A robotics research group tests flight control laws indoors, under tracking cameras, and needs a caged hexacopter drone to fly them on. New control code sometimes sends the machine into a wall, hard onto the floor or onto its back. It should survive that, keep its blades clear of the floor, and fly again the same day. The pilot must see which way the nose points and be able to stop all rotors by radio. Code is loaded at a desk, with the motors dead.

The group builds three machines a year for its own use. Its workshop does light metalwork and has an electronics bench. It cannot make or cut carbon- or glass-fibre parts, circuit boards apart, and there is no money for moulds in hard metal. Technicians repair the machines between experiments.

| Need | Target or limit |
|---|---|
| Payload | 0.5 kg, up to 40 mm tall, on four M3 screws in a 64 mm square; 5 V, 3 A |
| Hover, no payload | 12 min, 220 W |
| Battery in stock | 11.1 V, 5 Ah, 150 x 50 x 28 mm, EC5 socket |
| Peak thrust with payload | at least 1.6 times the weight |
| Mass with battery, no payload | aim 1.75 kg, limit 2.2 kg |
| Size, to pass the net's gate and fit the shelf | 1.0 m across, 350 mm high |
| Contact with a wall or door edge, with payload | 0.7 m/s, no lasting bend, blades untouched |
| Level drop, with payload | 0.15 m, no lasting bend |
| Openings in the side guard, level with the blades | 6 mm at most |
| Parts and material | under €1,200 a machine |

# The design

**What the crashes and the payload ask**

I size for 2.0 kg empty and 2.5 kg loaded, since metal will probably overrun the 1.75 kg aim.

- Hover: 2.5 kg x 9.81 / 6 = 4.1 N a rotor.
- Wall: ½ x 2.5 x 0.7² = 0.61 J.
- Drop: 24.5 N x (0.15 m + 0.04 m of leg travel) = 4.7 J, or 1.6 J for each of three legs.
- On its back: 25 N, perhaps all on one part of the cage.

**Blades, cage and legs inside one metre**

| Choice | Taken | Set aside, and why |
|---|---|---|
| Propeller | 254 mm | 203 mm: hover power rises by a quarter, to about 275 W. 305 mm: with the same gaps the machine is 1,045 mm across |
| Cage | one band round all six rotors, 2.7 m long | a ring round each rotor: 6 x π x 0.28 = 5.3 m |
| Side guard | perforated sheet | two or three rods: gaps over 6 mm |
| Landing | three sprung bows | stiff struts: with 5 mm of give, 3.8 J makes a peak of 1,500 N |

The motors stand on a 290 mm radius, 60° apart, so neighbouring blades pass 290 − 254 = 36 mm apart. The tips reach 417 mm and the posts begin at 430 mm, a gap of 13 mm. Neighbouring rotors turn opposite ways, and differences in speed give roll, pitch and yaw.

**Lift from six direct-drive motors**

Six discs of 254 mm have 0.304 m². Carrying 19.5 N, they need 101 W in ideal air; at 46% overall efficiency that is 220 W. The pack holds 55.5 Wh, and 80% of it lasts 12.1 minutes. Nothing is left over.

Each bought outrunner gives 920 rpm/V and about 7.5 N at its 12 A peak. Loaded hover asks 0.12 x 4.1 / 7.5 = 0.066 N m, against 0.09 N m rated. There is no reducer. Two ball bearings carry the shaft, and a circlip under the lower one holds the bell against the lift. Six motors draw 72 A at most; the pack gives 150 A and each speed controller 20 A.

**Arms that come out after a crash**

Square tube gives flat seats for hub plates and motors. Each arm is 10 x 10 x 0.8 mm. An 8 x 8 x 1 mm extension is bonded into its end, puts a second wall under the motor screws and carries the cage at 420 mm.

Full thrust bends the arm by 7.5 N x 215 mm = 1.6 N m at the outer hub bolt. The section left beside the hole is 53 mm³, so the stress is 30 MPa. Landing is the harder case: a leg peaks at 2 x 1.55 J / 0.04 m = 78 N, and half of that acts at 420 mm, 330 mm beyond the plates' edge. That makes 12.9 N m on 83.7 mm³, or 154 MPa, close to the roughly 170 MPa at which 6063-T6 yields. At the outer bolt's hole, 15 mm further in, it would be about 250 MPa if the plates took no share, so their grip counts and the drop has to be tested. Friction gives that grip at most 1,300 N x 0.2 x 10 mm = 2.6 N m, which leaves about 205 MPa, but the sleeve takes part of the pull. In 6063-T6 the root would yield at 0.7 to 1.2 J a leg, depending on the grip. So the arms are of 6061-T6, which yields at about 240 MPa: at 74 N or 1.4 J a leg with no grip, and at 89 N or 2.0 J with all of it. That still doesn't surely cover 1.6 J, so the legs must give 55 mm: 24.5 N x 0.205 m / 3 = 1.67 J then peaks at 61 N, or about 200 MPa with no grip at all. The strip and the bow that give so much, and don't stay bent themselves, have still to be worked out.

Two M3 bolts hold each arm between the hub plates. At 1 N m they pull about 1,300 N, which would crush a bare tube. Each bolt therefore runs in a sleeve that also dowels arm and plates together. The sleeve is 0.15 mm shorter than the stack, so the plates grip the arm before it bears.

**A thin band with a stiff rib**

The band is 0.5 mm sheet, 45.5 mm high, with 4.2 mm holes. Solid, it would weigh 168 g; the holes take away about 35%. Its bending stiffness inward is small (I = 0.5 mm⁴). A 5 mm tube wired round its outside has 18 mm⁴, and rods bonded into the tube's joints close it to one ring.

Midway between posts, the blades are over 100 mm away. As a straight bar that runs on over the posts, the tube has a stiffness of 1.4 N/mm, so stopping 0.61 J takes about 30 mm and a peak of 41 N, about 25 N on each of the two nearest posts.

Beside a post the band can't give so much, and foam has to. A ring of it 45 mm thick and as high as the band is 6 litres, or 150 g at 25 g a litre. At 2.15 kg the machine would hover on 220 x (2.15 / 2.0)^1.5 = 245 W. With the payload it would weigh 2.65 kg: the wall then asks ½ x 2.65 x 0.7² = 0.65 J, or 43 N over 30 mm, and the drop 26 N x 0.205 m / 3 = 1.78 J a leg, or 65 N on the softer legs and about 210 MPa at the arm's root. The foam must stop a door edge within 30 mm, yet not stop a wall's broad blow so short that a post bends. Which foam does both has to be tried. The post must change too: beside the bolt hole in its foot (8 − 3.4) x 3² / 6 = 6.9 mm³ is left, and 43 N x 44.5 mm makes 277 MPa there if the nut's grip takes no share. 5052-H32 yields at about 190 MPa. A post 4 mm thick comes to about 155 MPa.

Six upper hoops rise to 143 mm above the arms' centre plane. The blades turn at 49 mm and the dome ends at 84 mm, so both stay off the floor when the machine lies on its back. A top ring ties the crowns together.

**Materials the workshop can cut and bend**

| Pieces | Material | Process, and what it asks |
|---|---|---|
| Arms, extensions | aluminium 6063-T6 tube, but 6061-T6 for the arms | saw, drill in a jig, paint; sleeve holes reamed |
| Hub sleeves, propeller adapters | aluminium 7075-T6 | turn; each sleeve faced to its own stack, adapters also drilled |
| Motor mounts, propeller washers | aluminium 6061-T6 | turn; mounts also milled |
| Posts, band | aluminium 5052-H32 | laser, then one bend or a roll |
| Upper hoops | aluminium 7075-T6 strip | cut, drill, bend, roll |
| Ribs, joiners, top ring | aluminium 7075-T6 tube and rod | roll |
| Ring ferrule | brass tube | roll |
| Legs | spring steel strip | cut, drill, bend, roll |
| Hub plates, tray, radio deck | phenolic laminate | drill, rout; sleeve and nut holes reamed |
| Dome | polycarbonate | vacuum form over one tool; 4° draft |
| Dome blocks | PETG | print |
| Two circuit boards | FR4 | etch, place, solder |
| Battery pad, foam round the band | foam | cut from sheet |

Stock tube and strip, with hobby motors, controllers and propellers, keep the cost down. The dome alone needs a forming tool.

**Power and signals**

The pack feeds a distribution board on the hub, and its EC5 plug is the isolator. Three leads from each speed controller enter the arm's side at 85 mm and leave its underside at 262 mm, through rubber grommets, before looping up to the motor. Ties on the lower plate take the pull of the bench leads and the black main lead. The red one pulls on the fuse's solder joint first, and if torn off there it would hang live and unprotected. So a second tie must bind it to the black one between fuse and plug.

The bench lead feeds only the flight controller and its radios, through a fuse and a diode, so the motors stay dead. The payload has its own 5 V converter and 3 A fuse.

The flight controller stands on four gel dampers of 0.5 N/mm. Under about 60 g they ring at √(2,000 / 0.06) / 2π = 29 Hz, well below the roughly 87 Hz of hover.

A blown fuse in the motors' rail would drop the machine, but a short after a crash could start a fire. So the red main lead has a 100 A strip fuse, above the 72 A peak, taped under the lower hub plate. The 70 mm or so of lead between this fuse and the EC5 plug stays unprotected, so it must get a tough sleeve against chafing.

**Building and repairing it**

1. Bond the extensions into the arms. Lay arms and dome blocks on the lower plate, push in the sleeves, add the upper plate and fit the inner bolts.
2. Fit motors, speed controllers and the board stack, then the main fuse and the battery tray.
3. Bolt on posts, hoops and legs: 1 N m at the hub, 0.6 N m at the hollow extensions.
4. Fit the band, lower the rib ring over it, wire it on, bolt the band to the posts, and tie on the top ring and the foam.
5. Fit dome and battery, test each motor's direction, unplug the pack, and put the propellers on last.

To change an arm, take off the dome and the arm's cage fittings, unclip the motor leads from their plug and take the motor off with them, undo the hub bolts, which at four of the arms also hold the battery tray, and push out two sleeves. The new arm needs sleeves faced to suit.

**Check against the brief**

| Target | Verdict |
|---|---|
| Payload | Mount and supply provided. Its 35 mm spacers end 84 mm above the floor, so 40 mm fits when standing. The 0.15 m drop leaves 44 mm at best, since the arms flex too, by some 16 mm at the tips. The softer legs must be 30 mm taller, which leaves 84 + 30 − 55 − 13 = 46 mm; to be tested |
| 12 min, 220 W | To be tested without the foam, with no margin; missed with it, at about 245 W and 10.9 minutes, unless the weight of foam, fuse and switch is saved elsewhere |
| Battery | Met |
| Thrust 1.6 | 45 / 24.5 = 1.8 by estimate, and 45 / 26 = 1.7 with the foam; to be tested |
| Mass | Aim missed: about 2.0 kg by estimate, before foam and switch. Limit open until the machine is weighed with them. Will 2.15 kg, foam included, do? |
| Size | Met: 892 mm over the bolt ends, 290 mm high; once changed, about 970 mm (881 mm over the rib, and 45 mm of foam on each side) and 320 mm |
| Contact at 0.7 m/s | Missed beside a post by estimate: stopping within 13 mm takes 94 N, but about 30 N bends the post at its foot's bolt hole. A door edge can strike anywhere, so the band needs foam all round, standing out past the arm ends, with 30 mm of give: 43 N with the foam's own weight, which still asks for posts 4 mm thick. To be tested, above all beside a post and end-on at an arm |
| Drop of 0.15 m | Missed by estimate: the arm's root yields at 1.4 to 2.0 J a leg, depending on the grip, and the drop asks 1.6 J; to be tested on the softer legs |
| Openings of 6 mm | Met: 4.2 mm |
| Blades clear when upside down | Met at rest: crowns at 143 mm, blades at 49 mm, stud tips at 64 mm. A fall onto the back is to be tested |
| Nose, radio stop, desk work | Nose arm and its cage pieces are orange or red; the radio stop is missed while it depends on the flight code, and is to be tested with the receiver's own switch; the bench lead leaves the motors dead, but the USB socket is reached only with the dome off |
| Cost | Not costed; served by stock sections, bought drives and a single forming tool, but parts and material must be priced against the €1,200 before release |

The weak spots come from my own choices and stay open. Metal stays bent after harder knocks, and until the softer legs are in, the arm's root may yield even in the 0.15 m drop. Flying again the same day therefore takes spare arms with their extensions already bonded, and a change has still to be timed. The 13 mm between blade and post is small, but more would widen the machine, so the foam must keep the post off the blade. The cage is open above and below, so it is no full hand guard. A receiver with an output besides its serial one must therefore work a switch in the throttle lines, past the flight code, and keep the motors dead until the pilot, outside the net, frees them. Its circuit, and what it does when the radio link drops, have still to be worked out. The model below still lacks this switch, the taller, softer legs, the thicker posts, the foam round the band and the red lead's second tie and sleeve; all of these hold up its release. The bench lead hangs where the payload goes and must be tied aside.

design.py (build123d, millimetres) builds the pieces and their assembly, and ends with product, the parts list, where each made piece names the folder of its shop programs. Its other words: bodies: what moves as one, the first standing still; joins: how the copies of a body hold; joints: a tree, each at 0 in the pose drawn; cables: drawn only; order: each copy with the way it comes from, and how far; show: about six seconds of the product at work; along: threaded on before the wire is fixed; in_place: wound, tied or threaded where it sits; yearly: how many are made in a year; spec: the ratings, loads, sizes and flows of such a product; drives: what moves each axis; tools: tool points with their payload; balances: it walks, flies, swims or balances; tolerances: datums, sizes and fits that matter, by piece. Part 1 of 2:

FILE: design.py
"""Caged research hexacopter: six outrunners on square arms, inside a perforated band, hoops and a top ring."""
import math
from functools import cache

from build123d import *

# Radii are measured from the hub's axis, heights from the arms' centre plane.

# ---- Layout
ARM_Z = 140  # the arms' centre plane above the floor
NOSE = -60  # heading of the orange arm
ARMS = 6
ARM_STEP = 360 / ARMS
LEG_ARMS = (1, 3, 5)
MOTOR_R = 290
BLADE_ANGLES = (66, 53, 144, 155, 122, 32)
M3, M3_CLEAR, M3_LOOSE = 3, 3.2, 3.4
M3_WASHER_D, M3_WASHER_T = 7, 0.5  # ISO 7089
NUT_FLANGE_D, NUT_FLANGE_T = 8, 0.6

# ---- Arms
ARM_W, ARM_WALL = 10, 0.8
ARM_IN, ARM_OUT = 38, 310
HUB_BOLTS = (48, 75)  # tightened to 1 N m from above, clear of the boards
SLEEVE_HOLE, SLEEVE_PLAY, SLEEVE_BORE = 4.5, 0.06, 3.1  # a sleeve on each hub bolt dowels the arm to both plates
SLEEVE_ZONE = 0.05  # position tolerance of its holes
SLEEVE_SHORT = 0.15  # the plates grip the arm by so much, and then the sleeve bears the bolt
SLEEVE_SPARE, SLEEVE_FIT = 0.7, 0.03  # it is parted off long, and faced so closely to suit its own plates and painted arm
GROMMET_D, GROMMET_BORE, GROMMET_FLANGE, GROMMET_LIP = 6, 4.6, 8, 1
LEAD_IN_R = 85  # the motor leads enter the arm's side beyond the hub bolts
LEAD_OUT_R, LEAD_BIGHT = 262, 42  # they leave its underside and loop up to the motor
EXT_W, EXT_WALL = 8, 1
EXT_IN, EXT_OUT = 272, 445
TIP_BOLT = 420  # tightened to 0.6 N m only, since nothing props the hollow tube under its head

# ---- Hub plates
PLATE_T = 1.5
PLATE_R, PLATE_BORE = 77, 36
LOBE_R, LOBE_W, LOBE_CORNER = 90, 20, 4
WINDOW_IN, WINDOW_OUT, WINDOW_W_IN, WINDOW_W_OUT, WINDOW_CORNER = 36, 50, 12, 24, 3
TIE_SLOT_R, TIE_SLOT_L, TIE_SLOT_W = 71.5, 9, 3
PLATE_TOP = ARM_W / 2 + PLATE_T
SLEEVE_D, SLEEVE_L = SLEEVE_HOLE - SLEEVE_PLAY, 2 * PLATE_TOP - SLEEVE_SHORT
WEDGES = [ARM_STEP * (k + 0.5) for k in range(ARMS)]
STACK_PITCH = 45
STACK = [(x * STACK_PITCH / 2, y * STACK_PITCH / 2) for x, y in ((1, 1), (-1, 1), (-1, -1), (1, -1))]

# ---- Motor, heights from its mounting face
MOTOR_D, MOTOR_H, MOTOR_FOOT_D = 29, 30, 24
MOTOR_ALONG, MOTOR_ACROSS = 19, 16
MOTOR_HOLES = [(-MOTOR_ALONG / 2, 0), (MOTOR_ALONG / 2, 0), (0, -MOTOR_ACROSS / 2), (0, MOTOR_ACROSS / 2)]
BASE_FLOOR, BASE_H, BELL_GAP = 4.5, 8.5, 0.5
RING_LOW, RING_HIGH, BELL_RIM, BELL_TOP_D, BELL_WEB = 15, 24, 26, 19, 3
VENT_D, VENT_R = 5.4, 10.8
SHAFT_D, SHAFT_TAIL, SHAFT_STUB = 3.175, 2.5, 1.8
BEARING_D, BEARING_W, BEARING_SPLIT = 8, 3.6, 5.8
CLIP_D, CLIP_GROOVE, CLIP_T = 5.4, 2.3, 0.6
STATOR_D, STATOR_BORE, STATOR_YOKE, STATOR_Z, STATOR_H = 22, 9.6, 12.6, 11, 12
TEETH, TOOTH_W, SHOE_T, SHOE_GAP, END_TURN = 12, 1.6, 1, 1.2, 2.5
POLES, AIR_GAP, FLUX_BORE, MAGNET_GAP = 14, 0.3, 26.4, 1.2
GRUB_D, GRUB_L = 2, 4
LEAD_EXIT, LEAD_Z, LEAD_PITCH, LEAD_STUB, PHASE_D = 225, 6.2, 2, 16, 1.8
STATOR_TOP = STATOR_Z + STATOR_H
MOTOR_BOLTS = (MOTOR_R - MOTOR_ALONG / 2, MOTOR_R + MOTOR_ALONG / 2)
EXT_BOLTS = (*MOTOR_BOLTS, TIP_BOLT)

# ---- Motor mount and propeller seat
MOUNT_D, MOUNT_T, MOUNT_BORE = 24, 6, 9
SADDLE_W, SADDLE_DEEP = 10.4, 2
MOTOR_Z = ARM_W / 2 + MOUNT_T
FLANGE_D, FLANGE_T = 18, 4
STUD_D, STUD_L, STUD_THREAD, STUD_PITCH, STUD_CHAMFER = 5, 19, 11, 0.8, 0.6
PILOT_D, PILOT_DEEP = 3.2, 2.8  # centres the adapter on the shaft
BELL_PCD, BELL_SCREW, BELL_CLEAR, BELL_CBORE, BELL_CBORE_DEEP = 12, 2, 2.3, 4.2, 2.2
WASHER_D, WASHER_TOP_D, WASHER_T, WASHER_RIM, WASHER_BORE = 16, 10, 2.5, 1, 5.2
EDGE = 0.3

# ---- Propeller, 10 x 4.5 in
PROP_D, PROP_PITCH, PROP_HUB_D, PROP_HUB_T, PROP_BORE = 254, 114, 18, 8, 5.1
BLADE = [(6, 13, 6), (15, 14.5, 5), (27, 22, 3.8), (43, 27, 3.2), (64, 24, 2.6), (85, 19.5, 2.1), (106, 14.5, 1.6), (PROP_D / 2, 9, 1.1)]  # radius, chord, thickness
ROOT_TWIST = 1.1  # degrees a millimetre, until the blade reaches its pitch

# ---- Cage
POST_R, POST_W, POST_T, POST_TOP, POST_TOE, POST_BEND = 430, 8, 3, 70, 406, 3
STRIP_CORNER, FOOT_IN = 1.5, HUB_BOLTS[1] - 6
STRIP_EDGE = 0.4  # hoops and legs are of strip that comes with its edges rolled round
HOOP_W, HOOP_T, HOOP_HEEL, HOOP_HEEL_BEND = 7, 1.5, 97, 6
HOOP_RISE, HOOP_RISE_BEND, HOOP_CROWN = 72, 185, 143
HOOP_SHOULDER, HOOP_FALL, HOOP_FALL_BEND, HOOP_KNEE_BEND, HOOP_END = 350, 38, 170, 12, 30
LEG_W, LEG_T, LEG_HEEL, LEG_TOE, LEG_END, LEG_RAKE, LEG_BEND, LEG_FOOT_BEND = 8, 1, 96, 410, 427, 65, 140, 6
BAND_T, BAND_Z, BAND_PIECES, BAND_CORNER = 0.5, 50, 3, 2
PERF_D, PERF_PITCH, PERF_ROWS, PERF_COLUMNS = 4.2, 6.5, 7, 80  # columns from post to post
SCALLOP_W, SCALLOP_DEEP = 9.4, 2  # both rims wave round the outer holes, without a corner
SCALLOP_R = (SCALLOP_W ** 2 / 4 + SCALLOP_DEEP ** 2) / (4 * SCALLOP_DEEP)
BAND_H = PERF_ROWS * PERF_PITCH
BAND_R = POST_R + POST_T + HOOP_T + BAND_T  # inside of each piece
BAND_SHIFT = Vector(-BAND_T, BAND_T * math.tan(math.radians(ARM_STEP / 2)))  # each piece is set off centre to lap the next
COLUMN_STEP = ARM_STEP / PERF_COLUMNS
BAND_HALF = ARM_STEP + COLUMN_STEP
BOLT_ROWS = (-2, 2)  # the lower bolt is the longer, and stands out past its nut
BAND_BOLTS = [BAND_Z + row * PERF_PITCH for row in BOLT_ROWS]
RIB_D, RIB_WALL, RIB_ARC = 5, 0.5, 119.9
RIB_R = BAND_R + BAND_T + RIB_D / 2
JOINER_D, JOINER_ARC = 3.9, 10  # bonded into the ribs' ends, to close them to one ring
WIRE_D, WIRE_COLUMNS = 0.6, range(-75, PERF_COLUMNS, 8)
RING_R, RING_D, RING_ARC = 285, 3, 359.9
RING_Z = HOOP_CROWN + RING_D / 2
FERRULE_D, FERRULE_WALL, FERRULE_ARC, FERRULE_AT = 4, 0.3, 6, 150
TIE_W, TIE_T, TIE_HEAD, TIE_HOLE = 1.8, 0.8, 3.6, 2.4

# ---- Dome
DOME_R, DOME_RIM, DOME_TOP, DOME_WALL, DOME_DRAFT = 95, -7, 84, 0.9, 4
DOME_HIP, DOME_HIP_BEND, DOME_WAIST_BEND, DOME_CROWN_BEND, DOME_CROWN_SLOPE, DOME_WAIST = 19, 22, 20, 62, 60, 48
DOME_SKIRT_EXTRA = 6  # trimmed off after forming
NOTCH_W, NOTCH_TOP, NOTCH_CORNER = 12, 10, 2
DOME_SCREWS, DOME_HOLE = (-30, 90, 210), 3.6
CUSHION_D, CUSHION_T = 6, 0.5  # a rubber washer keeps each screw from crazing the dome
BLOCK_IN, BLOCK_W, BLOCK_PLAY = 79, 16, 0.02
PEG_R, PEG_PITCH, PEG_D, PEG_HOLE, PEG_H = 84, 9, 3.5, 4, 1.4
INSERT_D, INSERT_L, INSERT_HOLE = 4, 4, 7

# ---- Electronics
BOARD_T = 1.6
SPACER_AF, SHORT_SPACER, LONG_SPACER, SPACER_STUD, SPACER_TAP = 5.5, 12, 15, 6, 7
DAMPER_D, DAMPER_H, DAMPER_TAP, DAMPER_WAIST = 8, 12, 5, 5  # the stack rings at 29 Hz on them, a third of the hover speed
PDB_D = 88
CARD_W, CARD_CORNER = 54, 4.5  # flight controller, radio deck and satellite receiver
DECK_WINDOW = (8, 26)
PDB_Z = PLATE_TOP + SHORT_SPACER
FC_Z = PDB_Z + BOARD_T + DAMPER_H
DECK_Z = FC_Z + BOARD_T + LONG_SPACER
GPS_Z = DECK_Z + PLATE_T + LONG_SPACER
PATCH_W, PATCH_T, GPS_CAN = 25, 4, (17, 22, 3)
RECEIVER, RECEIVER_Y, RADIO, RADIO_Y = (32, 16, 7), -13, (33, 20, 5), 14
WHIP_D, WHIP_ROOT, WHIP_NECK, WHIP_L, WHIP_SPLAY, WHIP_DROOP = 1.6, 4, 16, 35, 45, 30  # the receiver's two aerials
STUB_D, STUB_L = 4.5, 20  # the data radio's helical aerial
ESC_R, ESC_L, ESC_W, ESC_SINK, FET_H = 60, 36, 20, 2, 1
ESC_TOP = ESC_SINK + BOARD_T
PHASE_Y, PHASE_L, PHASE_W, PHASE_POLES = -15, 11.6, 5.3, 3.5  # the motor's three-pole plug
PHASE_SOCKET_H, PHASE_PLUG_H, PHASE_REACH, PHASE_WALL = 7, 6, 5, 0.8
ESC_POWER_PADS, ESC_SIGNAL_PAD, ESC_PAD_H = [(-7.5, -5), (-7.5, 5)], (-3, 15.5), 0.5
PDB_ESC_R, PDB_WIRE_HOLES = 38, (3.75, 2.15, 1.15)
PDB_ESC_PADS = [tuple(Vector(PDB_ESC_R, y).rotate(Axis.Z, a))[:2] for a in WEDGES for _, y in ESC_POWER_PADS]
PDB_BATTERY_PADS, PDB_BENCH_PADS, PDB_PAYLOAD_PADS = [(5, 6), (-5, 6)], [(-2.5, -4), (-8.5, -2.5)], [(8, -11), (3, -12)]
GH_PITCH, GH_ENDS, GH_DEEP, GH_H, GH_WALL, GH_PLUG_OUT = 1.25, 4.5, 4, 4.2, 0.6, 2.5  # JST GH, side entry
SOCKET_LINE, SOCKET_PITCH = CARD_W / 2 - 1, 9
ESC_SOCKETS = [(x * SOCKET_PITCH / 2, y * SOCKET_LINE, y * 90) for x, y in ((3, 1), (-1, 1), (-3, 1), (-3, -1), (1, -1), (3, -1))]  # mouth and heading
USB_SOCKET, DEBUG_SOCKET = (SOCKET_PITCH / 2, CARD_W / 2, 90), (-SOCKET_PITCH / 2, -SOCKET_LINE, -90)  # placed with the board's own parts
PORT_Y, POWER_Y = 7.5, -7
THROTTLE_WAYS, PORT_WAYS, POWER_WAYS = 2, 6, 7  # the power plug is too wide for a serial port
PORTS = {"receiver": (SOCKET_LINE, -PORT_Y, 0), "satellite": (SOCKET_LINE, PORT_Y, 0), "radio": (-SOCKET_LINE, PORT_Y, 180)}
POWER_INLET, POWER_OUTLET = (-SOCKET_LINE, POWER_Y, 180), (-PDB_D / 2 + 1.5, 0, 180)  # on the flight controller and on the distribution board

# ---- Battery
BATTERY_W, BATTERY_L, BATTERY_H, BATTERY_EDGE = 50, 150, 28, 3
PAD_W, PAD_L, PAD_T, PAD_CORNER = 49, 140, 4, 4  # covers the tray's screw heads
STRAP_W, STRAP_T, STRAPS = 25, 1, (-62, 0, 62)
TRAY_W, TRAY_L, TRAY_CORNER, TRAY_WINDOW_D, TRAY_WINDOWS = 56, 160, 2, 24, (-54, -18, 18, 54)
TRAY_ARMS = (1, 2, 4, 5)
TRAY_HOLES = [(HUB_BOLTS[0] * math.cos(math.radians(ARM_STEP * k)), HUB_BOLTS[0] * math.sin(math.radians(ARM_STEP * k))) for k in TRAY_ARMS]
TRAY_Z = -PLATE_TOP - M3_WASHER_T - SHORT_SPACER - PLATE_T
PAYLOAD_SQUARE, EAR_W = 64, 12  # four M3 nuts beside the pack and between its straps carry the payload
PAYLOAD_NUTS = [(x * PAYLOAD_SQUARE / 2, y * PAYLOAD_SQUARE / 2) for x in (-1, 1) for y in (-1, 1)]
BROACH_HOLE, BROACH_D, BROACH_H = 4.2, 5.6, 1.5
BATTERY_TOP = TRAY_Z - PAD_T
MAIN_W, MAIN_H, MAIN_L, MAIN_REACH, MAIN_POLES, MAIN_AT = 20, 10, 20, 9, 10, (12, -37)  # EC5 plug and socket
MAIN_BARREL, PLUG_GRIP = 7, 0.05
T_PLUG, BALANCE_PLUG, PAYLOAD_SOCKET = (14, 13, 8), (7.7, 12.3, 4.1), (12.4, 10.2, 5.2)  # T socket, JST XH, XT30
BALANCE_PITCH, PAYLOAD_PITCH = 2.5, 5
T_BODY, T_BLADE = 8, (7, 4, 1.6)  # T plug
FUSE_D, FUSE_L = 6, 12
MAIN_FUSE = (40, 12, 8)  # lies under the lower hub plate, beside the black main lead
PAYLOAD_R, PAYLOAD_ANGLE = 77, -43
MAIN_LEAD, BENCH_LEAD = (4, 90), (3, 150)  # diameter, and heading under the lower hub plate
LEAD_TIE_R, LEAD_PLAY = 27, 0.1  # a tie takes each pair's pull off its solder joints on the board; the red main lead needs another beyond its fuse

LOW = (Align.CENTER, Align.CENTER, Align.MIN)
HIGH = (Align.CENTER, Align.CENTER, Align.MAX)
X, Y, Z = Vector(1, 0, 0), Vector(0, 1, 0), Vector(0, 0, 1)


def tan(degrees):
    return math.tan(math.radians(degrees))


def polar(radius, degrees):
    return (radius * math.cos(math.radians(degrees)), radius * math.sin(math.radians(degrees)))


def arcs(corners, radii):
    """Start, middle and end of the arc that rounds each inner corner of a line of straights."""
    points, found = [Vector(c) for c in corners], []
    for before, corner, after, radius in zip(points, points[1:], points[2:], radii):
        back, on = (before - corner).normalized(), (after - corner).normalized()
        half = math.radians(back.get_angle(on)) / 2
        reach = radius / math.tan(half)
        found.append((corner + back * reach, corner + (back + on).normalized() * (radius / math.sin(half) - radius), corner + on * reach))
    return found


def turns(corners):
    """The angle at each inner corner of a flat line of straights; positive to the left."""
    headings = [math.degrees(math.atan2(b[1] - a[1], b[0] - a[0])) for a, b in zip(corners, corners[1:])]
    return [(b - a + 180) % 360 - 180 for a, b in zip(headings, headings[1:])]


def strip_section(corners, inner_radii, thickness):
    """The edge view of a bent strip, in the XZ plane, about its middle line."""
    middle = [Vector(corners[0]), *[p for arc in arcs(corners, [r + thickness / 2 for r in inner_radii]) for p in arc], Vector(corners[-1])]
    lefts = [Z.cross(Vector(b) - Vector(a)).normalized() for a, b in zip(corners, corners[1:])]
    normals = [lefts[0], *[n for a, b in zip(lefts, lefts[1:]) for n in (a, (a + b).normalized(), b)], lefts[-1]]
    sides = [[p + n * (side * thickness / 2) for p, n in zip(middle, normals)] for side in (1, -1)]
    with BuildSketch(Plane.XZ) as section:
        with BuildLine():
            for side in sides:
                for i in range(0, len(side), 3):
                    Line(side[i], side[i + 1])
                for i in range(1, len(side) - 1, 3):
                    ThreePointArc(*side[i:i + 3])
            for end in (0, -1):
                Line(sides[0][end], sides[1][end])
        make_face()
    return section.sketch


def strip_run(corners, inner_radii, thickness):
    """The straights and arcs of a bent strip's middle line."""
    bends = arcs(corners, [r + thickness / 2 for r in inner_radii])
    ends = [Vector(corners[0]), *[p for arc in bends for p in (arc[0], arc[2])], Vector(corners[-1])]
    return list(zip(ends[::2], ends[1::2])), bends


def round_edged_strip(corners, inner_radii, thickness, width):
    """Flat strip that starts along +X and is bent in the XZ plane."""
    straights, bends = strip_run(corners, inner_radii, thickness)
    with BuildLine() as middle:
        for straight in straights:
            Line(*straight)
        for bend in bends:
            ThreePointArc(*bend)
    radius, height = corners[0]
    with BuildPart() as strip:
        with BuildSketch(Plane.YZ.offset(radius)):
            with Locations((0, height)):
                RectangleRounded(width, thickness, STRIP_EDGE)
        sweep(path=Plane.XZ * middle.wire())
    return strip.part


def half_section(*points):
    """A closed outline of radii and heights, to be turned about Z."""
    with BuildSketch(Plane.XZ) as section:
        with BuildLine():
            Polyline(*points, close=True)
        make_face()
    return section.sketch


def strip_ends(part, thickness):
    return [e for e in part.edges().filter_by(GeomType.LINE) if abs(e.length - thickness) < 1e-4]


# ---------------------------------------------------------------- Frame
def make_arm():
    with BuildPart() as arm:
        with BuildSketch(Plane.YZ.offset(ARM_IN)):
            Rectangle(ARM_W, ARM_W)
            Rectangle(ARM_W - 2 * ARM_WALL, ARM_W - 2 * ARM_WALL, mode=Mode.SUBTRACT)
        extrude(amount=ARM_OUT - ARM_IN)
        with Locations(*[(r, 0) for r in HUB_BOLTS]):
            Hole(SLEEVE_HOLE / 2)
        with Locations(*[(r, 0) for r in MOTOR_BOLTS]):
            Hole(M3_LOOSE / 2)
        with Locations(*GROMMETS):
            Cylinder(GROMMET_D / 2, ARM_W / 2, mode=Mode.SUBTRACT)
    return arm.part


def make_arm_extension():
    with BuildPart() as extension:
        with BuildSketch(Plane.YZ.offset(EXT_IN)):
            Rectangle(EXT_W, EXT_W)
            Rectangle(EXT_W - 2 * EXT_WALL, EXT_W - 2 * EXT_WALL, mode=Mode.SUBTRACT)
        extrude(amount=EXT_OUT - EXT_IN)
        with Locations(*[(r, 0) for r in EXT_BOLTS]):
            Hole(M3_LOOSE / 2)
    return extension.part


def plate_holes():
    """The hub plate's drilled holes by diameter."""
    pegs = [tuple(Vector(PEG_R, side * PEG_PITCH / 2).rotate(Axis.Z, a))[:2] for a in DOME_SCREWS for side in (-1, 1)]
    ties = [tuple(Vector(LEAD_TIE_R, side * (d + LEAD_PLAY + TIE_T / 2)).rotate(Axis.Z, a))[:2] for d, a in (MAIN_LEAD, BENCH_LEAD) for side in (-1, 1)]
    return {M3_LOOSE: STACK, PEG_HOLE: pegs, TIE_HOLE: ties, SLEEVE_HOLE: [polar(r, ARM_STEP * k) for k in range(ARMS) for r in HUB_BOLTS]}


def make_hub_plate():
    with BuildPart() as plate:
        with BuildSketch() as outline:
            Circle(PLATE_R)
            with Locations(*[Rot(0, 0, a) for a in [ARM_STEP * k for k in range(ARMS)] + list(DOME_SCREWS)]):
                Rectangle(LOBE_R, LOBE_W, align=(Align.MIN, Align.CENTER))
            fillet([v for v in outline.vertices() if abs(v.Y) > 1e-6], LOBE_CORNER)
            Circle(PLATE_BORE / 2, mode=Mode.SUBTRACT)
            with PolarLocations(TIE_SLOT_R, ARMS, WEDGES[0]):
                SlotOverall(TIE_SLOT_L, TIE_SLOT_W, rotation=90, mode=Mode.SUBTRACT)
        extrude(amount=PLATE_T)
        with BuildSketch() as windows:
            with PolarLocations(0, ARMS, WEDGES[0]):
                Polygon((WINDOW_IN, -WINDOW_W_IN / 2), (WINDOW_OUT, -WINDOW_W_OUT / 2), (WINDOW_OUT, WINDOW_W_OUT / 2), (WINDOW_IN, WINDOW_W_IN / 2), align=None)
            fillet(windows.vertices(), WINDOW_CORNER)
        extrude(amount=PLATE_T, mode=Mode.SUBTRACT)
        for d, spots in plate_holes().items():
            with Locations(*spots):
                Hole(d / 2)
    return plate.part


def make_hub_sleeve():
    """Hollow dowel and crush sleeve in one; z = 0 is its middle."""
    with BuildPart() as sleeve:
        Cylinder(SLEEVE_D / 2, SLEEVE_L)
        chamfer(sleeve.edges().filter_by(GeomType.CIRCLE), EDGE)
        Hole(SLEEVE_BORE / 2)
    return sleeve.part


def make_motor_mount():
    """A spacer that straddles the arm; z = 0 is the motor's seat."""
    with BuildPart() as mount:
        Cylinder(MOUNT_D / 2, MOUNT_T + SADDLE_DEEP, align=HIGH)
        Hole(MOUNT_BORE / 2)
        with Locations((0, 0, -MOUNT_T)):
            Box(2 * MOUNT_D, SADDLE_W, SADDLE_DEEP, align=HIGH, mode=Mode.SUBTRACT)
        with Locations(*MOTOR_HOLES):
            Hole(M3_CLEAR / 2)
    return mount.part


def make_grommet():
    bore, neck, rim, wall = GROMMET_BORE / 2, GROMMET_D / 2, GROMMET_FLANGE / 2, ARM_WALL
    with BuildPart() as grommet:
        revolve(half_section((bore, GROMMET_LIP), (neck, GROMMET_LIP), (rim, GROMMET_LIP / 2), (rim, 0), (neck, 0), (neck, -wall), (rim, -wall),
                             (rim, -wall - GROMMET_LIP / 2), (neck, -wall - GROMMET_LIP), (bore, -wall - GROMMET_LIP)), Axis.Z)
    return grommet.part


# ---------------------------------------------------------------- Motor, a bought unit
def make_motor_base():
    seat, tube, r = BEARING_D / 2, STATOR_BORE / 2, MOTOR_D / 2
    with BuildPart() as base:
        revolve(half_section((seat, 0), (MOTOR_FOOT_D / 2, 0), (r, BASE_FLOOR), (r, BASE_H), (FLUX_BORE / 2, BASE_H), (FLUX_BORE / 2, BASE_FLOOR),
                             (tube + 0.8, BASE_FLOOR), (tube + 0.8, STATOR_Z), (tube, STATOR_Z), (tube, STATOR_TOP), (seat, STATOR_TOP),
                             (seat, STATOR_TOP - BEARING_W), (seat - 0.6, STATOR_TOP - BEARING_W), (seat - 0.6, BEARING_W), (seat, BEARING_W)), Axis.Z)
        with Locations(*MOTOR_HOLES):
            Cylinder(M3 / 2, BASE_FLOOR, align=LOW, mode=Mode.SUBTRACT)
        with PolarLocations(VENT_R - 0.5, 4, 45):
            Cylinder(VENT_D / 2, BASE_FLOOR, align=LOW, mode=Mode.SUBTRACT)
        with PolarLocations(r, 1, LEAD_EXIT), Locations((0, 0, LEAD_Z)):
            Box(4, 3.4 * LEAD_PITCH, 1.3 * LEAD_PITCH, mode=Mode.SUBTRACT)
    return base.part


@cache
def make_motor_stator():
    with BuildPart() as stator:
        with BuildSketch(Plane.XY.offset(STATOR_Z)):
            Circle(STATOR_D / 2)
            Circle(STATOR_D / 2 - SHOE_T, mode=Mode.SUBTRACT)
            with PolarLocations(STATOR_D / 2, TEETH, 180 / TEETH):
                Rectangle(3 * SHOE_T, SHOE_GAP, mode=Mode.SUBTRACT)
            with PolarLocations(0, TEETH):
                Rectangle((STATOR_D - SHOE_T) / 2, TOOTH_W, align=(Align.MIN, Align.CENTER))
            Circle(STATOR_YOKE / 2)
            Circle(STATOR_BORE / 2, mode=Mode.SUBTRACT)
        extrude(amount=STATOR_H)
    return stator.part


def make_motor_winding():
    """Twelve coils, the ring of their links, and three sleeved leads."""
    root, tip, fill = STATOR_YOKE / 2 + 0.2, STATOR_D / 2 - SHOE_T - 0.4, tan(165 / TEETH)
    with BuildPart() as winding:
        with BuildSketch(Plane.XY.offset(STATOR_Z - END_TURN)):
            with PolarLocations(0, TEETH):
                Polygon((root, -root * fill), (tip, -tip * fill), (tip, tip * fill), (root, root * fill), align=None)
        extrude(amount=STATOR_H + 2 * END_TURN)
        chamfer([e for e in winding.edges().group_by(Axis.Z)[-1] if abs(Vector(e.center().X, e.center().Y).normalized().dot(e.tangent_at())) > 0.5], 1)
        with BuildSketch(Plane.XY.offset(LEAD_Z - LEAD_PITCH / 2)):
            Circle(root + 1.6)
            Circle(root, mode=Mode.SUBTRACT)
        extrude(amount=STATOR_Z - END_TURN - LEAD_Z + LEAD_PITCH)
        with BuildSketch(Plane((0, 0, LEAD_Z), x_dir=polar(1, LEAD_EXIT + 90), z_dir=polar(1, LEAD_EXIT)).offset(root + 0.5)):
            with GridLocations(LEAD_PITCH, 0, 3, 1):
                Circle(PHASE_D / 2)
        extrude(amount=LEAD_STUB - root - 0.5)
        add(make_motor_stator(), mode=Mode.SUBTRACT)
    return winding.part


def make_sleeve(outside, bore, height):
    with BuildPart() as sleeve:
        Cylinder(outside / 2, height, align=LOW)
        Hole(bore / 2)
    return sleeve.part


def make_motor_shaft():
    r, groove = SHAFT_D / 2, CLIP_GROOVE / 2
    with BuildPart() as shaft:
        revolve(half_section((0, -SHAFT_TAIL), (r, -SHAFT_TAIL), (r, -CLIP_T), (groove, -CLIP_T), (groove, 0), (r, 0),
                             (r, MOTOR_H + SHAFT_STUB - EDGE), (r - EDGE, MOTOR_H + SHAFT_STUB), (0, MOTOR_H + SHAFT_STUB)), Axis.Z)
    return shaft.part


def make_motor_circlip():
    with BuildPart() as clip:
        with BuildSketch():
            Circle(CLIP_D / 2)
            Circle(CLIP_GROOVE / 2, mode=Mode.SUBTRACT)
            Rectangle(CLIP_D, 0.8 * CLIP_GROOVE, align=(Align.MIN, Align.CENTER), mode=Mode.SUBTRACT)
        extrude(amount=-CLIP_T)
    return clip.part


def make_motor_bell():
    r, spigot, boss, under = MOTOR_D / 2, FLUX_BORE / 2, BEARING_SPLIT / 2 - 0.4, MOTOR_H - BELL_WEB
    with BuildPart() as bell:
        revolve(half_section((SHAFT_D / 2, STATOR_TOP), (boss, STATOR_TOP), (boss + 1.5, under), (VENT_R, under), (spigot - 1, RING_HIGH + 1), (spigot - 1, STATOR_TOP),
                             (spigot, STATOR_TOP), (spigot, RING_HIGH), (r, RING_HIGH), (r, BELL_RIM), (BELL_TOP_D / 2, MOTOR_H), (SHAFT_D / 2, MOTOR_H)), Axis.Z)
        with Locations((0, 0, RING_HIGH + 1)), PolarLocations(VENT_R, 6, 30):
            Cylinder(VENT_D / 2, MOTOR_H, align=LOW, mode=Mode.SUBTRACT)
        with PolarLocations(BELL_PCD / 2, 3):
            Hole(BELL_SCREW / 2)
        with Locations(GRUB):
            Cylinder(GRUB_D / 2, MOTOR_D, align=LOW, mode=Mode.SUBTRACT)
    return bell.part


def make_motor_grub_screw():
    with BuildPart() as grub:
        with Locations((0, 0, SHAFT_D / 2)):
            Cylinder(GRUB_D / 2, GRUB_L, align=LOW)
    return grub.part


def make_motor_flux_ring():
    bore, r = FLUX_BORE / 2, MOTOR_D / 2
    with BuildPart() as ring:
        revolve(half_section((bore, STATOR_Z), ((bore + r) / 2, STATOR_Z), ((bore + r) / 2, RING_LOW), (r, RING_LOW), (r, RING_HIGH), (bore, RING_HIGH)), Axis.Z)
    return ring.part


def make_motor_end_ring():
    bore, r, low = FLUX_BORE / 2, MOTOR_D / 2, BASE_H + BELL_GAP
    with BuildPart() as ring:
        revolve(half_section((bore, low), (r - EDGE, low), (r, low + EDGE), (r, RING_LOW), ((bore + r) / 2, RING_LOW), ((bore + r) / 2, STATOR_Z), (bore, STATOR_Z)), Axis.Z)
    return ring.part


def make_motor_magnets():
    """Fourteen magnets on their layer of adhesive."""
    with BuildPart() as magnets:
        with BuildSketch(Plane.XY.offset(STATOR_Z)):
            Circle(FLUX_BORE / 2)
            Circle(STATOR_D / 2 + AIR_GAP, mode=Mode.SUBTRACT)
            with PolarLocations(FLUX_BORE / 2 - EDGE, POLES):
                Rectangle(3, MAGNET_GAP, align=(Align.MAX, Align.CENTER), mode=Mode.SUBTRACT)
        extrude(amount=STATOR_H)
    return magnets.part


# ---------------------------------------------------------------- Propeller and its seat
def make_propeller_adapter():
    """z = 0 lies on the bell."""
    r, stud, top = FLANGE_D / 2, STUD_D / 2, FLANGE_T + STUD_L
    with BuildPart() as adapter:
        revolve(half_section((0, PILOT_DEEP), (PILOT_D / 2, PILOT_DEEP), (PILOT_D / 2, EDGE), (PILOT_D / 2 + EDGE, 0), (r, 0), (r, FLANGE_T - EDGE), (r - EDGE, FLANGE_T),
                             (stud, FLANGE_T), (stud, top - STUD_CHAMFER), (stud - STUD_CHAMFER, top), (0, top)), Axis.Z)
        with Locations((0, 0, FLANGE_T)), PolarLocations(BELL_PCD / 2, 3):
            CounterBoreHole(BELL_CLEAR / 2, BELL_CBORE / 2, BELL_CBORE_DEEP)
    return adapter.part


def make_propeller_washer():
    with BuildPart() as washer:
        revolve(half_section((WASHER_BORE / 2, 0), (WASHER_D / 2, 0), (WASHER_D / 2, WASHER_RIM), (WASHER_TOP_D / 2, WASHER_T), (WASHER_BORE / 2, WASHER_T)), Axis.Z)
    return washer.part


def aerofoil(radius, chord, thickness, hand):
    """A cambered blade section across X; hand 1 lifts when it turns anticlockwise."""
    angle = min(math.degrees(math.atan(PROP_PITCH / (2 * math.pi * radius))), ROOT_TWIST * radius)
    stations = (1, 0.75, 0.5, 0.3, 0.15, 0.05)

    def point(s, side):
        half = thickness * (1.3 * math.sqrt(s) * (1 - s) + 0.1 * s)
        p = Vector(chord * (0.45 - s), side * half + 0.1 * chord * (s * (1 - s) - 0.2)).rotate(Axis.Z, angle)
        return (hand * p.X, p.Y)

    with BuildSketch(Plane.YZ.offset(radius)) as section:
        with BuildLine():
            skin = Spline(*[point(s, 1) for s in stations], point(0, 0), *[point(s, -1) for s in reversed(stations)])
            Line(skin @ 1, skin @ 0)
        make_face()
    return section.sketch


def make_propeller(hand):
    """z = 0 is the middle of the hub."""
    with BuildPart() as blade:
        loft([aerofoil(*row, hand) for row in BLADE])
    with BuildPart() as propeller:
        Cylinder(PROP_HUB_D / 2, PROP_HUB_T, rotation=(0, 0, 90))
        with PolarLocations(0, 2):
            add(blade.part)
        Hole(PROP_BORE / 2)
        chamfer([e for e in propeller.edges().filter_by(GeomType.CIRCLE) if e.radius < STUD_D], 0.6)
    return propeller.part


# ---------------------------------------------------------------- Cage
def post_line():
    foot, upright = EXT_W / 2 + POST_T / 2, POST_R + POST_T / 2
    return [(POST_TOE, foot), (upright, foot), (upright, POST_TOP)], [POST_BEND]


def hoop_line():
    foot, crown, end = PLATE_TOP + HOOP_T / 2, HOOP_CROWN - HOOP_T / 2, POST_R + POST_T + HOOP_T / 2
    corners = [(FOOT_IN, foot), (HOOP_HEEL, foot), (HOOP_HEEL + (crown - foot) / tan(HOOP_RISE), crown), (HOOP_SHOULDER, crown),
               (end, crown - (end - HOOP_SHOULDER) * tan(HOOP_FALL)), (end, HOOP_END)]
    return corners, [HOOP_HEEL_BEND, HOOP_RISE_BEND, HOOP_FALL_BEND, HOOP_KNEE_BEND]


def leg_line():
    inner, outer, sole = -PLATE_TOP - LEG_T / 2, -EXT_W / 2 - LEG_T / 2, -ARM_Z + LEG_T / 2
    corners = [(FOOT_IN, inner), (LEG_HEEL, inner), (LEG_HEEL + (inner - sole) / tan(LEG_RAKE), sole), (LEG_TOE - (outer - sole) / tan(LEG_RAKE), sole),
               (LEG_TOE, outer), (LEG_END, outer)]
    return corners, [LEG_FOOT_BEND, LEG_BEND, LEG_BEND, LEG_FOOT_BEND]


def band_bolt_holes():
    return [Pos(POST_R + POST_T, 0, z) * Rot(0, 90, 0) for z in BAND_BOLTS]


def make_band_post():
    with BuildPart() as post:
        extrude(strip_section(*post_line(), POST_T), amount=POST_W / 2, both=True)
        fillet(strip_ends(post, POST_T), STRIP_CORNER)
        with Locations((TIP_BOLT, 0, EXT_W / 2), *band_bolt_holes()):
            Cylinder(M3_LOOSE / 2, 8, mode=Mode.SUBTRACT)
    return post.part


def make_upper_hoop():
    strip = round_edged_strip(*hoop_line(), HOOP_T, HOOP_W)
    with BuildPart() as hoop:
        add(strip)
        with Locations((HUB_BOLTS[1], 0, PLATE_TOP), *band_bolt_holes()):
            Cylinder(M3_LOOSE / 2, 8, mode=Mode.SUBTRACT)
    return hoop.part


def make_leg_hoop():
    strip = round_edged_strip(*leg_line(), LEG_T, LEG_W)
    with BuildPart() as leg:
        add(strip)
        with Locations((HUB_BOLTS[1], 0, -PLATE_TOP), (TIP_BOLT, 0, -EXT_W / 2)):
            Cylinder(M3_LOOSE / 2, 8, mode=Mode.SUBTRACT)
    return leg.part


def perforations():
    """Column and height of each hole; the bolts' places are left out."""
    rows = [[j - (count - 1) / 2 for j in range(count)] for count in (PERF_ROWS, PERF_ROWS - 1)]
    return [(i, j * PERF_PITCH) for i in range(-PERF_COLUMNS, PERF_COLUMNS + 1) for j in rows[i % 2] if i % PERF_COLUMNS or j not in BOLT_ROWS]


def post_angles():
    """Where a piece of the band meets its three posts, about its own centre."""
    return [math.degrees(math.atan2(p.Y, p.X)) for p in (Vector(polar(BAND_R, a)) - BAND_SHIFT for a in (-ARM_STEP, 0, ARM_STEP))]


def make_scallop():
    """What one wave takes out of the band's upper rim."""
    half, rim = SCALLOP_W / 2, BAND_H / 2
    with BuildPart() as scallop:
        with BuildSketch(Plane.YZ.offset(BAND_R)):
            with BuildLine():
                RadiusArc((-half, rim), (-half / 2, rim - SCALLOP_DEEP / 2), SCALLOP_R)
                RadiusArc((-half / 2, rim - SCALLOP_DEEP / 2), (half / 2, rim - SCALLOP_DEEP / 2), -SCALLOP_R)
                RadiusArc((half / 2, rim - SCALLOP_DEEP / 2), (half, rim), SCALLOP_R)
                Polyline((half, rim), (half, rim + 1), (-half, rim + 1), (-half, rim))
            make_face()
        extrude(amount=2, both=True)
    return scallop.part


def make_guard_band():
    """A third of the band, even about +X."""
    scallop = make_scallop()
    with BuildPart() as band:
        with BuildSketch(Plane.XZ.rotated((0, 0, -BAND_HALF))):
            with Locations((BAND_R + BAND_T / 2, 0)):
                Rectangle(BAND_T, BAND_H)
        revolve(axis=Axis.Z, revolution_arc=2 * BAND_HALF)
        fillet(strip_ends(band, BAND_T), BAND_CORNER)
        with Locations(*[Rot(0, 0, i * COLUMN_STEP) * side for i in range(1 - PERF_COLUMNS, PERF_COLUMNS, 2) for side in (Location(), FLIP)]):
            add(scallop, mode=Mode.SUBTRACT)
        with Locations(*[Rot(0, 0, a) * Pos(BAND_R, 0, row * PERF_PITCH) * OUTWARD for a in post_angles() for row in BOLT_ROWS]):
            Cylinder(M3_LOOSE / 2, 4, mode=Mode.SUBTRACT)
        with Locations(*[Rot(0, 0, i * COLUMN_STEP) * Pos(BAND_R, 0, z) * Rot(0, 90, 0) * Rot(0, 0, 45) for i, z in perforations()]):
            Cylinder(PERF_D / 2, 4, mode=Mode.SUBTRACT)
    return band.part


def make_curved_tube(radius, arc, d, wall=None):
    """Rod or tube rolled about Z, from +X on."""
    with BuildPart() as tube:
        with BuildSketch(Plane.XZ):
            with Locations((radius, 0)):
                Circle(d / 2)
                if wall:
                    Circle(d / 2 - wall, mode=Mode.SUBTRACT)
        revolve(axis=Axis.Z, revolution_arc=arc)
    return tube.part


def make_band_rib():
    return make_curved_tube(RIB_R, RIB_ARC, RIB_D, RIB_WALL)


def make_rib_joiner():
    return make_curved_tube(RIB_R, JOINER_ARC, JOINER_D)


def make_top_ring():
    return make_curved_tube(RING_R, RING_ARC, RING_D)


def make_ring_ferrule():
    return make_curved_tube(RING_R, FERRULE_ARC, FERRULE_D, FERRULE_WALL)


def make_rib_wire():
    """A turn of wire round the rib and the web between two holes of the band; x = 0 is the band's inside."""
    # Twisted tight, it draws the thin band out against the rib
    r, web, back = (RIB_D + WIRE_D) / 2, (PERF_PITCH - PERF_D) / 2 + WIRE_D, -WIRE_D / 2
    front = BAND_T + BAND_SHIFT.length + RIB_D / 2
    with BuildPart() as wire:
        with BuildLine(Plane.XZ) as path:
            ThreePointArc((front, -r), (front + r, 0), (front, r))
            FilletPolyline((front, r), (front / 2, r), (back, web), (back, -web), (front / 2, -r), (front, -r), radius=WIRE_D)
        with BuildSketch(Plane.YZ.offset(front)):
            with Locations((0, -r)):
                Circle(WIRE_D / 2)
        sweep(path=path.wire())
    return wire.part


def make_cable_tie(width, height, crown=0.2):
    """Closed round a section of that width and height in the XZ plane, which is centred on z = 0; its head is on top."""
    with BuildPart() as tie:
        with BuildSketch(Plane.XZ) as loop:
            Rectangle(width + 2 * TIE_T, height + 2 * TIE_T)
            fillet(loop.vertices().group_by(Axis.Y)[-1], crown + TIE_T)
            fillet(loop.vertices().group_by(Axis.Y)[0], TIE_T)
        with BuildSketch(Plane.XZ, mode=Mode.PRIVATE) as eye:
            Rectangle(width, height)
            fillet(eye.vertices().group_by(Axis.Y)[-1], crown)
        extrude(amount=TIE_W / 2, both=True)
        extrude(eye.sketch, amount=TIE_W, both=True, mode=Mode.SUBTRACT)
        with Locations((0, 0, height / 2)):
            Box(TIE_HEAD, TIE_HEAD, TIE_HEAD, align=LOW)
    return tie.part


def make_ring_tie():
    """Goes slantwise round hoop and ring where they cross; z = 0 is the hoop's underside."""
    wide, narrow, top = (HOOP_W * math.sqrt(2) + TIE_W) / 2, RING_D / math.sqrt(2), HOOP_T + RING_D
    with BuildPart() as tie:
        with BuildSketch(Plane.XZ):
            eye = Polygon((-wide, 0), (wide, 0), (wide, HOOP_T), (narrow, top), (-narrow, top), (-wide, HOOP_T), align=None)
            offset(amount=TIE_T)
            add(eye, mode=Mode.SUBTRACT)
        extrude(amount=TIE_W / 2, both=True)
        with Locations((0, 0, top)):
            Box(TIE_HEAD, TIE_HEAD, TIE_HEAD, align=LOW)
    return tie.part


def make_lead_tie(d):
    """Round a pair of leads and through the hub plate."""
    return make_cable_tie(2 * (d + LEAD_PLAY), PLATE_T + d + LEAD_PLAY, d / 2)


# ---------------------------------------------------------------- Dome
def dome_form(inset):
    """The solid inside the dome's skin, that far in from the outside, from well below the rim."""
    shoulder = DOME_CROWN_BEND * tan(DOME_CROWN_SLOPE / 2)
    low = DOME_RIM - DOME_SKIRT_EXTRA
    corners = [(DOME_R + DOME_SKIRT_EXTRA * tan(DOME_DRAFT), low), (DOME_R - (DOME_HIP - DOME_RIM) * tan(DOME_DRAFT), DOME_HIP),
               (shoulder + (DOME_TOP - DOME_WAIST) / tan(DOME_CROWN_SLOPE), DOME_WAIST), (shoulder, DOME_TOP), (0, DOME_TOP)]
    lefts = [Z.cross(Vector(b) - Vector(a)).normalized() for a, b in zip(corners, corners[1:])]
    shifts = [lefts[0], *[(a + b) / (1 + a.dot(b)) for a, b in zip(lefts, lefts[1:])], lefts[-1]]
    points = [Vector(c) + s * inset for c, s in zip(corners, shifts)]
    hip, waist, crown = arcs(points, [DOME_HIP_BEND - inset, DOME_WAIST_BEND + inset, DOME_CROWN_BEND - inset])
    with BuildPart() as form:
        with BuildSketch(Plane.XZ):
            with BuildLine():
                Polyline(points[-1], (0, points[0].Y), points[0], hip[0])
                ThreePointArc(*hip)
                Line(hip[2], waist[0])
                ThreePointArc(*waist)
                Line(waist[2], crown[0])
                ThreePointArc(crown[0], crown[1], points[-1])
            make_face()
        revolve(axis=Axis.Z)
    return form.part


def make_dome():
    outside, inside = dome_form(0), dome_form(DOME_WALL)
    with BuildPart() as dome:
        add(outside)
        add(inside, mode=Mode.SUBTRACT)
        split(bisect_by=Plane.XY.offset(DOME_RIM))
        with BuildSketch(*[Plane.YZ.rotated((0, 0, ARM_STEP * k)) for k in range(ARMS // 2)]):
            with Locations((0, DOME_RIM)):
                RectangleRounded(NOTCH_W, 2 * (NOTCH_TOP - DOME_RIM), NOTCH_CORNER)
        extrude(amount=DOME_R + 5, both=True, mode=Mode.SUBTRACT)
        with Locations(*[Rot(0, 0, a) * SKIRT for a in DOME_SCREWS]):
            Cylinder(DOME_HOLE / 2, 6, mode=Mode.SUBTRACT)
    return dome.part


def make_dome_block():
    """Lies between the hub plates, pegged into the lower one, and carries a dome screw's insert."""
    room = dome_form(DOME_WALL + BLOCK_PLAY)
    with BuildPart() as block:
        with Locations((BLOCK_IN, 0)):
            Box(DOME_R - BLOCK_IN, BLOCK_W, ARM_W, align=(Align.MIN, Align.CENTER, Align.CENTER))
        add(room, mode=Mode.INTERSECT)
        with Locations((PEG_R, 0, -ARM_W / 2)), GridLocations(0, PEG_PITCH, 1, 2):
            Cylinder(PEG_D / 2, PEG_H, align=HIGH)
        with Locations(SKIRT):
            Cylinder(INSERT_D / 2, INSERT_HOLE + DOME_WALL, align=HIGH, mode=Mode.SUBTRACT)
    return block.part


# ---------------------------------------------------------------- Boards and electronics
def make_distribution_board():
    with BuildPart() as board:
        Cylinder(PDB_D / 2, BOARD_T, align=LOW)
        with Locations(*STACK):
            Hole(M3_CLEAR / 2)
        for d, pads in zip(PDB_WIRE_HOLES, (PDB_BATTERY_PADS, PDB_BENCH_PADS + PDB_ESC_PADS, PDB_PAYLOAD_PADS)):
            with Locations(*pads):
                Hole(d / 2)
    return board.part


def make_card(thickness):
    with BuildPart() as card:
        with BuildSketch():
            RectangleRounded(CARD_W, CARD_W, CARD_CORNER)
        extrude(amount=thickness)
        with Locations(*STACK):
            Hole(M3_CLEAR / 2)
    return card.part


def make_flight_controller():
    return make_card(BOARD_T)


def make_radio_deck():
    card = make_card(PLATE_T)
    with BuildPart() as deck:
        add(card)
        with BuildSketch():
            SlotOverall(DECK_WINDOW[1], DECK_WINDOW[0])
        extrude(amount=PLATE_T, mode=Mode.SUBTRACT)
    return deck.part


def make_satellite_receiver():
    card = make_card(BOARD_T)
    with BuildPart() as receiver:
        add(card)
        Box(*GPS_CAN, align=HIGH)
        with Locations((CARD_W / 2 - GH_DEEP, PORT_Y)):
            Box(2 * GH_DEEP, gh_width(PORT_WAYS), GH_H, align=HIGH)
    return receiver.part


def make_patch_antenna():
    with BuildPart() as patch:
        with BuildSketch():
            RectangleRounded(PATCH_W, PATCH_W, 3)
        extrude(amount=PATCH_T)
        with Locations((2, 0, PATCH_T)):
            Cylinder(1.2, 0.6, align=LOW)
    return patch.part


def make_case(length, width, height, edge=0.8):
    """A small bought unit's case, on z = 0."""
    with BuildPart() as case:
        Box(length, width, height, align=LOW)
        fillet(case.edges().filter_by(Axis.X), edge)
    return case.part


def make_receiver_aerial():
    """A sleeved whip that leaves the case along +X and droops under the dome."""
    with BuildPart() as aerial:
        with BuildLine(Plane.XZ) as path:
            FilletPolyline((0, 0), (WHIP_NECK, 0), Vector(WHIP_NECK, 0) + polar(WHIP_L, -WHIP_DROOP), radius=5 * WHIP_D)
        with BuildSketch(Plane.YZ):
            Circle(WHIP_D / 2)
        sweep(path=path.wire())
    return aerial.part


def make_pilot_receiver():
    case, aerial = make_case(*RECEIVER), make_receiver_aerial()
    with BuildPart() as receiver:
        add(case)
        with Locations(*WHIPS):
            add(aerial, mode=Mode.SUBTRACT)
    return receiver.part


def make_radio_aerial():
    with BuildPart() as aerial:
        Cylinder(STUB_D / 2, STUB_L, align=LOW)
        fillet(aerial.edges().sort_by(Axis.Z)[-1], STUB_D / 4)
    return aerial.part


def make_speed_controller():
    """Heat spreader, board, six transistors, processor, capacitor and solder pads."""
    with BuildPart() as controller:
        Box(ESC_W, ESC_L - 6, ESC_SINK, align=LOW)
        with Locations((0, 0, ESC_SINK)):
            Box(ESC_W, ESC_L, BOARD_T, align=LOW)
        with Locations((0, 0, ESC_TOP)):
            with Locations((2, -4.5)), GridLocations(5, 7, 3, 2):
                Box(4.2, 6, FET_H, align=LOW)
            with Locations((-1, 8)):
                Box(6, 6, FET_H, align=LOW)
            with Locations((6.3, 10, 3)):
                Cylinder(3.2, 12, rotation=(90, 0, 0))
            with Locations(*ESC_POWER_PADS, ESC_SIGNAL_PAD):
                Cylinder(1.7, ESC_PAD_H, align=LOW)
    return controller.part


def make_motor_plug(grip=PLUG_GRIP):
    """z = 0 is the socket's mouth; one end of the nose is round, so it fits one way only."""
    with BuildPart() as plug:
        Box(PHASE_L, PHASE_W, PHASE_PLUG_H, align=LOW)
        with BuildSketch() as nose:
            Rectangle(PHASE_L - 2 * PHASE_WALL, PHASE_W - 2 * PHASE_WALL + grip)
            fillet(nose.vertices().group_by(Axis.X)[0], 2 * PHASE_WALL)
        extrude(amount=-PHASE_REACH)
    return plug.part


def make_motor_socket():
    plug = make_motor_plug(0)
    with BuildPart() as socket:
        Box(PHASE_L, PHASE_W, PHASE_SOCKET_H, align=HIGH)
        add(plug, mode=Mode.SUBTRACT)
    return socket.part


def gh_width(ways):
    return (ways - 1) * GH_PITCH + GH_ENDS


def make_signal_plug(ways, grip=PLUG_GRIP):
    """JST GH plug with its key rib; x = 0 is the socket's mouth, z = 0 the board."""
    length = GH_DEEP - GH_WALL + GH_PLUG_OUT
    with BuildPart() as plug:
        with Locations((GH_PLUG_OUT - length / 2, 0, GH_WALL)):
            Box(length, gh_width(ways) - 4 * GH_WALL + grip, GH_H - 3 * GH_WALL, align=LOW)
            Box(length, GH_PITCH, GH_H - 2 * GH_WALL, align=LOW)
    return plug.part


def make_signal_socket(ways):
    plug = make_signal_plug(ways, 0)
    with BuildPart() as socket:
        Box(GH_DEEP, gh_width(ways), GH_H, align=(Align.MAX, Align.CENTER, Align.MIN))
        add(plug, mode=Mode.SUBTRACT)
    return socket.part


def make_spacer(length, stud=0):
    """Hexagon spacer on z = 0: tapped through, or with a stud below."""
    with BuildPart() as spacer:
        with BuildSketch():
            RegularPolygon(SPACER_AF / 2, 6, major_radius=False)
        extrude(amount=length)
        with Locations((0, 0, length)):
            Cylinder(M3 / 2, SPACER_TAP if stud else length, align=HIGH, mode=Mode.SUBTRACT)
        if stud:
            Cylinder(M3 / 2, stud, align=HIGH)
    return spacer.part


def make_damper():
    """A waist of silicone gel between a studded plate and a tapped cup."""
    r, plate, cup = DAMPER_D / 2, 1, DAMPER_H - DAMPER_TAP - 0.5
    with BuildPart() as damper:
        revolve(half_section((0, -SPACER_STUD), (M3 / 2, -SPACER_STUD), (M3 / 2, 0), (r, 0), (r, plate), (DAMPER_WAIST / 2, (plate + cup) / 2), (r, cup), (r, DAMPER_H),
                             (M3 / 2, DAMPER_H), (M3 / 2, DAMPER_H - DAMPER_TAP), (0, DAMPER_H - DAMPER_TAP)), Axis.Z)
    return damper.part

# ---------------------------------------------------------------- Battery
def make_battery_tray():
    with BuildPart() as tray:
        with BuildSketch() as outline:
            Rectangle(TRAY_W, TRAY_L)
            with Locations(*[(side * TRAY_W / 2, y) for y in STRAPS for side in (-1, 1)]):
                Rectangle(TRAY_W - BATTERY_W, STRAP_W + 3, mode=Mode.SUBTRACT)
            fillet(outline.vertices().filter_by(lambda v: abs(v.X) < BATTERY_W / 2 + 0.1 or abs(v.Y) > TRAY_L / 2 - 0.1), TRAY_CORNER)
            with GridLocations(0, PAYLOAD_SQUARE, 1, 2):
                SlotOverall(PAYLOAD_SQUARE + EAR_W, EAR_W)
            fillet(outline.vertices().filter_by(lambda v: abs(abs(v.X) - TRAY_W / 2) < 0.1 and abs(abs(v.Y) - PAYLOAD_SQUARE / 2) < EAR_W), TRAY_CORNER)
            with Locations(*[(0, y) for y in TRAY_WINDOWS]):
                Circle(TRAY_WINDOW_D / 2, mode=Mode.SUBTRACT)
        extrude(amount=PLATE_T)
        with Locations(*TRAY_HOLES):
            Hole(M3_LOOSE / 2)
        with Locations(*PAYLOAD_NUTS):
            Hole(BROACH_HOLE / 2)
    return tray.part


def make_payload_nut():
    """Broaching nut for laminate, on the tray's top; its shank is knurled"""
    with BuildPart() as nut:
        Cylinder(BROACH_D / 2, BROACH_H, align=LOW)
        Cylinder((BROACH_HOLE + PLUG_GRIP) / 2, PLATE_T, align=HIGH)
        Hole(M3 / 2)
    return nut.part


def make_battery_pad():
    with BuildPart() as pad:
        with BuildSketch():
            RectangleRounded(PAD_W, PAD_L, PAD_CORNER)
        extrude(amount=PAD_T)
    return pad.part


def make_battery():
    with BuildPart() as battery:
        Box(BATTERY_W, BATTERY_L, BATTERY_H, align=HIGH)
        fillet(battery.edges(), BATTERY_EDGE)
    return battery.part


def make_battery_strap():
    """Round the pack, the pad and the tray; z = 0 is the top of the tray."""
    height = PLATE_T + PAD_T + BATTERY_H
    with BuildPart() as strap:
        for out, mode in ((STRAP_T, Mode.ADD), (0, Mode.SUBTRACT)):
            with BuildSketch(Plane.XZ) as loop:
                with Locations((0, -height / 2)):
                    Rectangle(BATTERY_W + 2 * out, height + 2 * out)
                fillet(loop.vertices().group_by(Axis.Y)[0], BATTERY_EDGE + out)
                if out:
                    fillet(loop.vertices().group_by(Axis.Y)[-1], out)
            extrude(amount=STRAP_W / 2, both=True, mode=mode)
    return strap.part


def make_main_plug(grip=PLUG_GRIP):
    """EC5 plug along +Y from the socket's mouth; the barrels of its two poles differ, so it fits one way only."""
    with BuildPart() as plug:
        with BuildSketch(Plane.XZ):
            SlotOverall(MAIN_W, MAIN_H)
        extrude(amount=-MAIN_L)
        with BuildSketch(Plane.XZ):
            with Locations((MAIN_POLES / 2, 0)):
                Circle((MAIN_BARREL + grip) / 2)
            with Locations((-MAIN_POLES / 2, 0)):
                RectangleRounded(MAIN_BARREL + grip, MAIN_BARREL + grip, 1.5)
        extrude(amount=MAIN_REACH)
    return plug.part


def make_main_socket():
    plug = make_main_plug(0)
    with BuildPart() as socket:
        with BuildSketch(Plane.XZ):
            SlotOverall(MAIN_W, MAIN_H)
        extrude(amount=MAIN_L)
        add(plug, mode=Mode.SUBTRACT)
    return socket.part


def make_t_socket():
    """Shrouded T socket; its lead enters at the origin and it points to +X."""
    housing, blade = make_t_housing(T_PLUG[0]), make_t_blade()
    with BuildPart() as socket:
        add(housing)
        with Locations(*[Pos(T_PLUG[0] - T_BLADE[0], 0) * at for at in T_POLES]):
            add(blade, mode=Mode.SUBTRACT)
    return socket.part


def make_t_housing(length):
    with BuildPart() as housing:
        Box(length, *T_PLUG[1:], align=(Align.MIN, Align.CENTER, Align.CENTER))
        fillet(housing.edges().filter_by(Axis.X), 1.5)
    return housing.part


def make_t_blade():
    with BuildPart() as blade:
        Box(*T_BLADE, align=(Align.MIN, Align.CENTER, Align.CENTER))
    return blade.part


def make_charge_fuse():
    """A leaded fuse in its sleeve, along +X."""
    with BuildPart() as fuse:
        Cylinder(FUSE_D / 2, FUSE_L, rotation=(0, 90, 0), align=LOW)
        chamfer(fuse.edges().filter_by(GeomType.CIRCLE), FUSE_D / 4)
    return fuse.part


def make_main_fuse():
    """A strip fuse in its sleeve; its lead enters at the origin and leaves along +X."""
    with BuildPart() as fuse:
        Box(*MAIN_FUSE, align=(Align.MIN, Align.CENTER, Align.CENTER))
        fillet(fuse.edges().filter_by(Axis.X), 1.5)
    return fuse.part


def make_pin_socket(size, ways, pitch):
    """A housing with a row of contacts; its lead enters at the origin and it points to +X."""
    length, width, height = size
    with BuildPart() as socket:
        Box(length, width, height, align=(Align.MIN, Align.CENTER, Align.CENTER))
        fillet(socket.edges().filter_by(Axis.X), 0.8)
        with Locations(Plane.YZ.offset(length)), GridLocations(pitch, 0, ways, 1):
            Cylinder(pitch / 5, length, mode=Mode.SUBTRACT)
    return socket.part


# ---------------------------------------------------------------- Standard fasteners
def make_cap_screw(d, length):
    """ISO 4762."""
    head, key = {2: (3.8, 1.5), 3: (5.5, 2.5)}[d]
    with BuildPart() as screw:
        Cylinder(head / 2, d, align=LOW)
        chamfer(screw.edges().sort_by(Axis.Z)[-1], d / 12)
        Cylinder(d / 2, length, align=HIGH)
        with BuildSketch(Plane.XY.offset(d)):
            RegularPolygon(key / 2, 6, major_radius=False)
        extrude(amount=-0.55 * d, mode=Mode.SUBTRACT)
    return screw.part


def make_button_screw(length):
    """ISO 7380 M3."""
    with BuildPart() as screw:
        revolve(half_section((0, -length), (M3 / 2, -length), (M3 / 2, 0), (2.85, 0), (2.85, 0.3), (2.3, 1.05), (1.3, 1.65), (0, 1.65)), Axis.Z)
        with BuildSketch(Plane.XY.offset(1.65)):
            RegularPolygon(1, 6, major_radius=False)
        extrude(amount=-1, mode=Mode.SUBTRACT)
    return screw.part


def make_lock_nut(d):
    """ISO 7040."""
    flats, hexagon, height = {3: (5.5, 2.4, 4), 5: (8, 4.7, 6.2)}[d]
    with BuildPart() as nut:
        with BuildSketch():
            RegularPolygon(flats / 2, 6, major_radius=False)
        extrude(amount=hexagon)
        Cylinder(0.47 * flats, height, align=LOW)
        chamfer(nut.edges().sort_by(Axis.Z)[-1], d / 8)
        Hole(d / 2)
    return nut.part


def make_flange_nut():
    """M3 lock nut on a flange."""
    plain = make_lock_nut(M3)
    with BuildPart() as nut:
        Cylinder(NUT_FLANGE_D / 2, NUT_FLANGE_T, align=LOW)
        with Locations((0, 0, NUT_FLANGE_T)):
            add(plain)
        Hole(M3 / 2)
    return nut.part
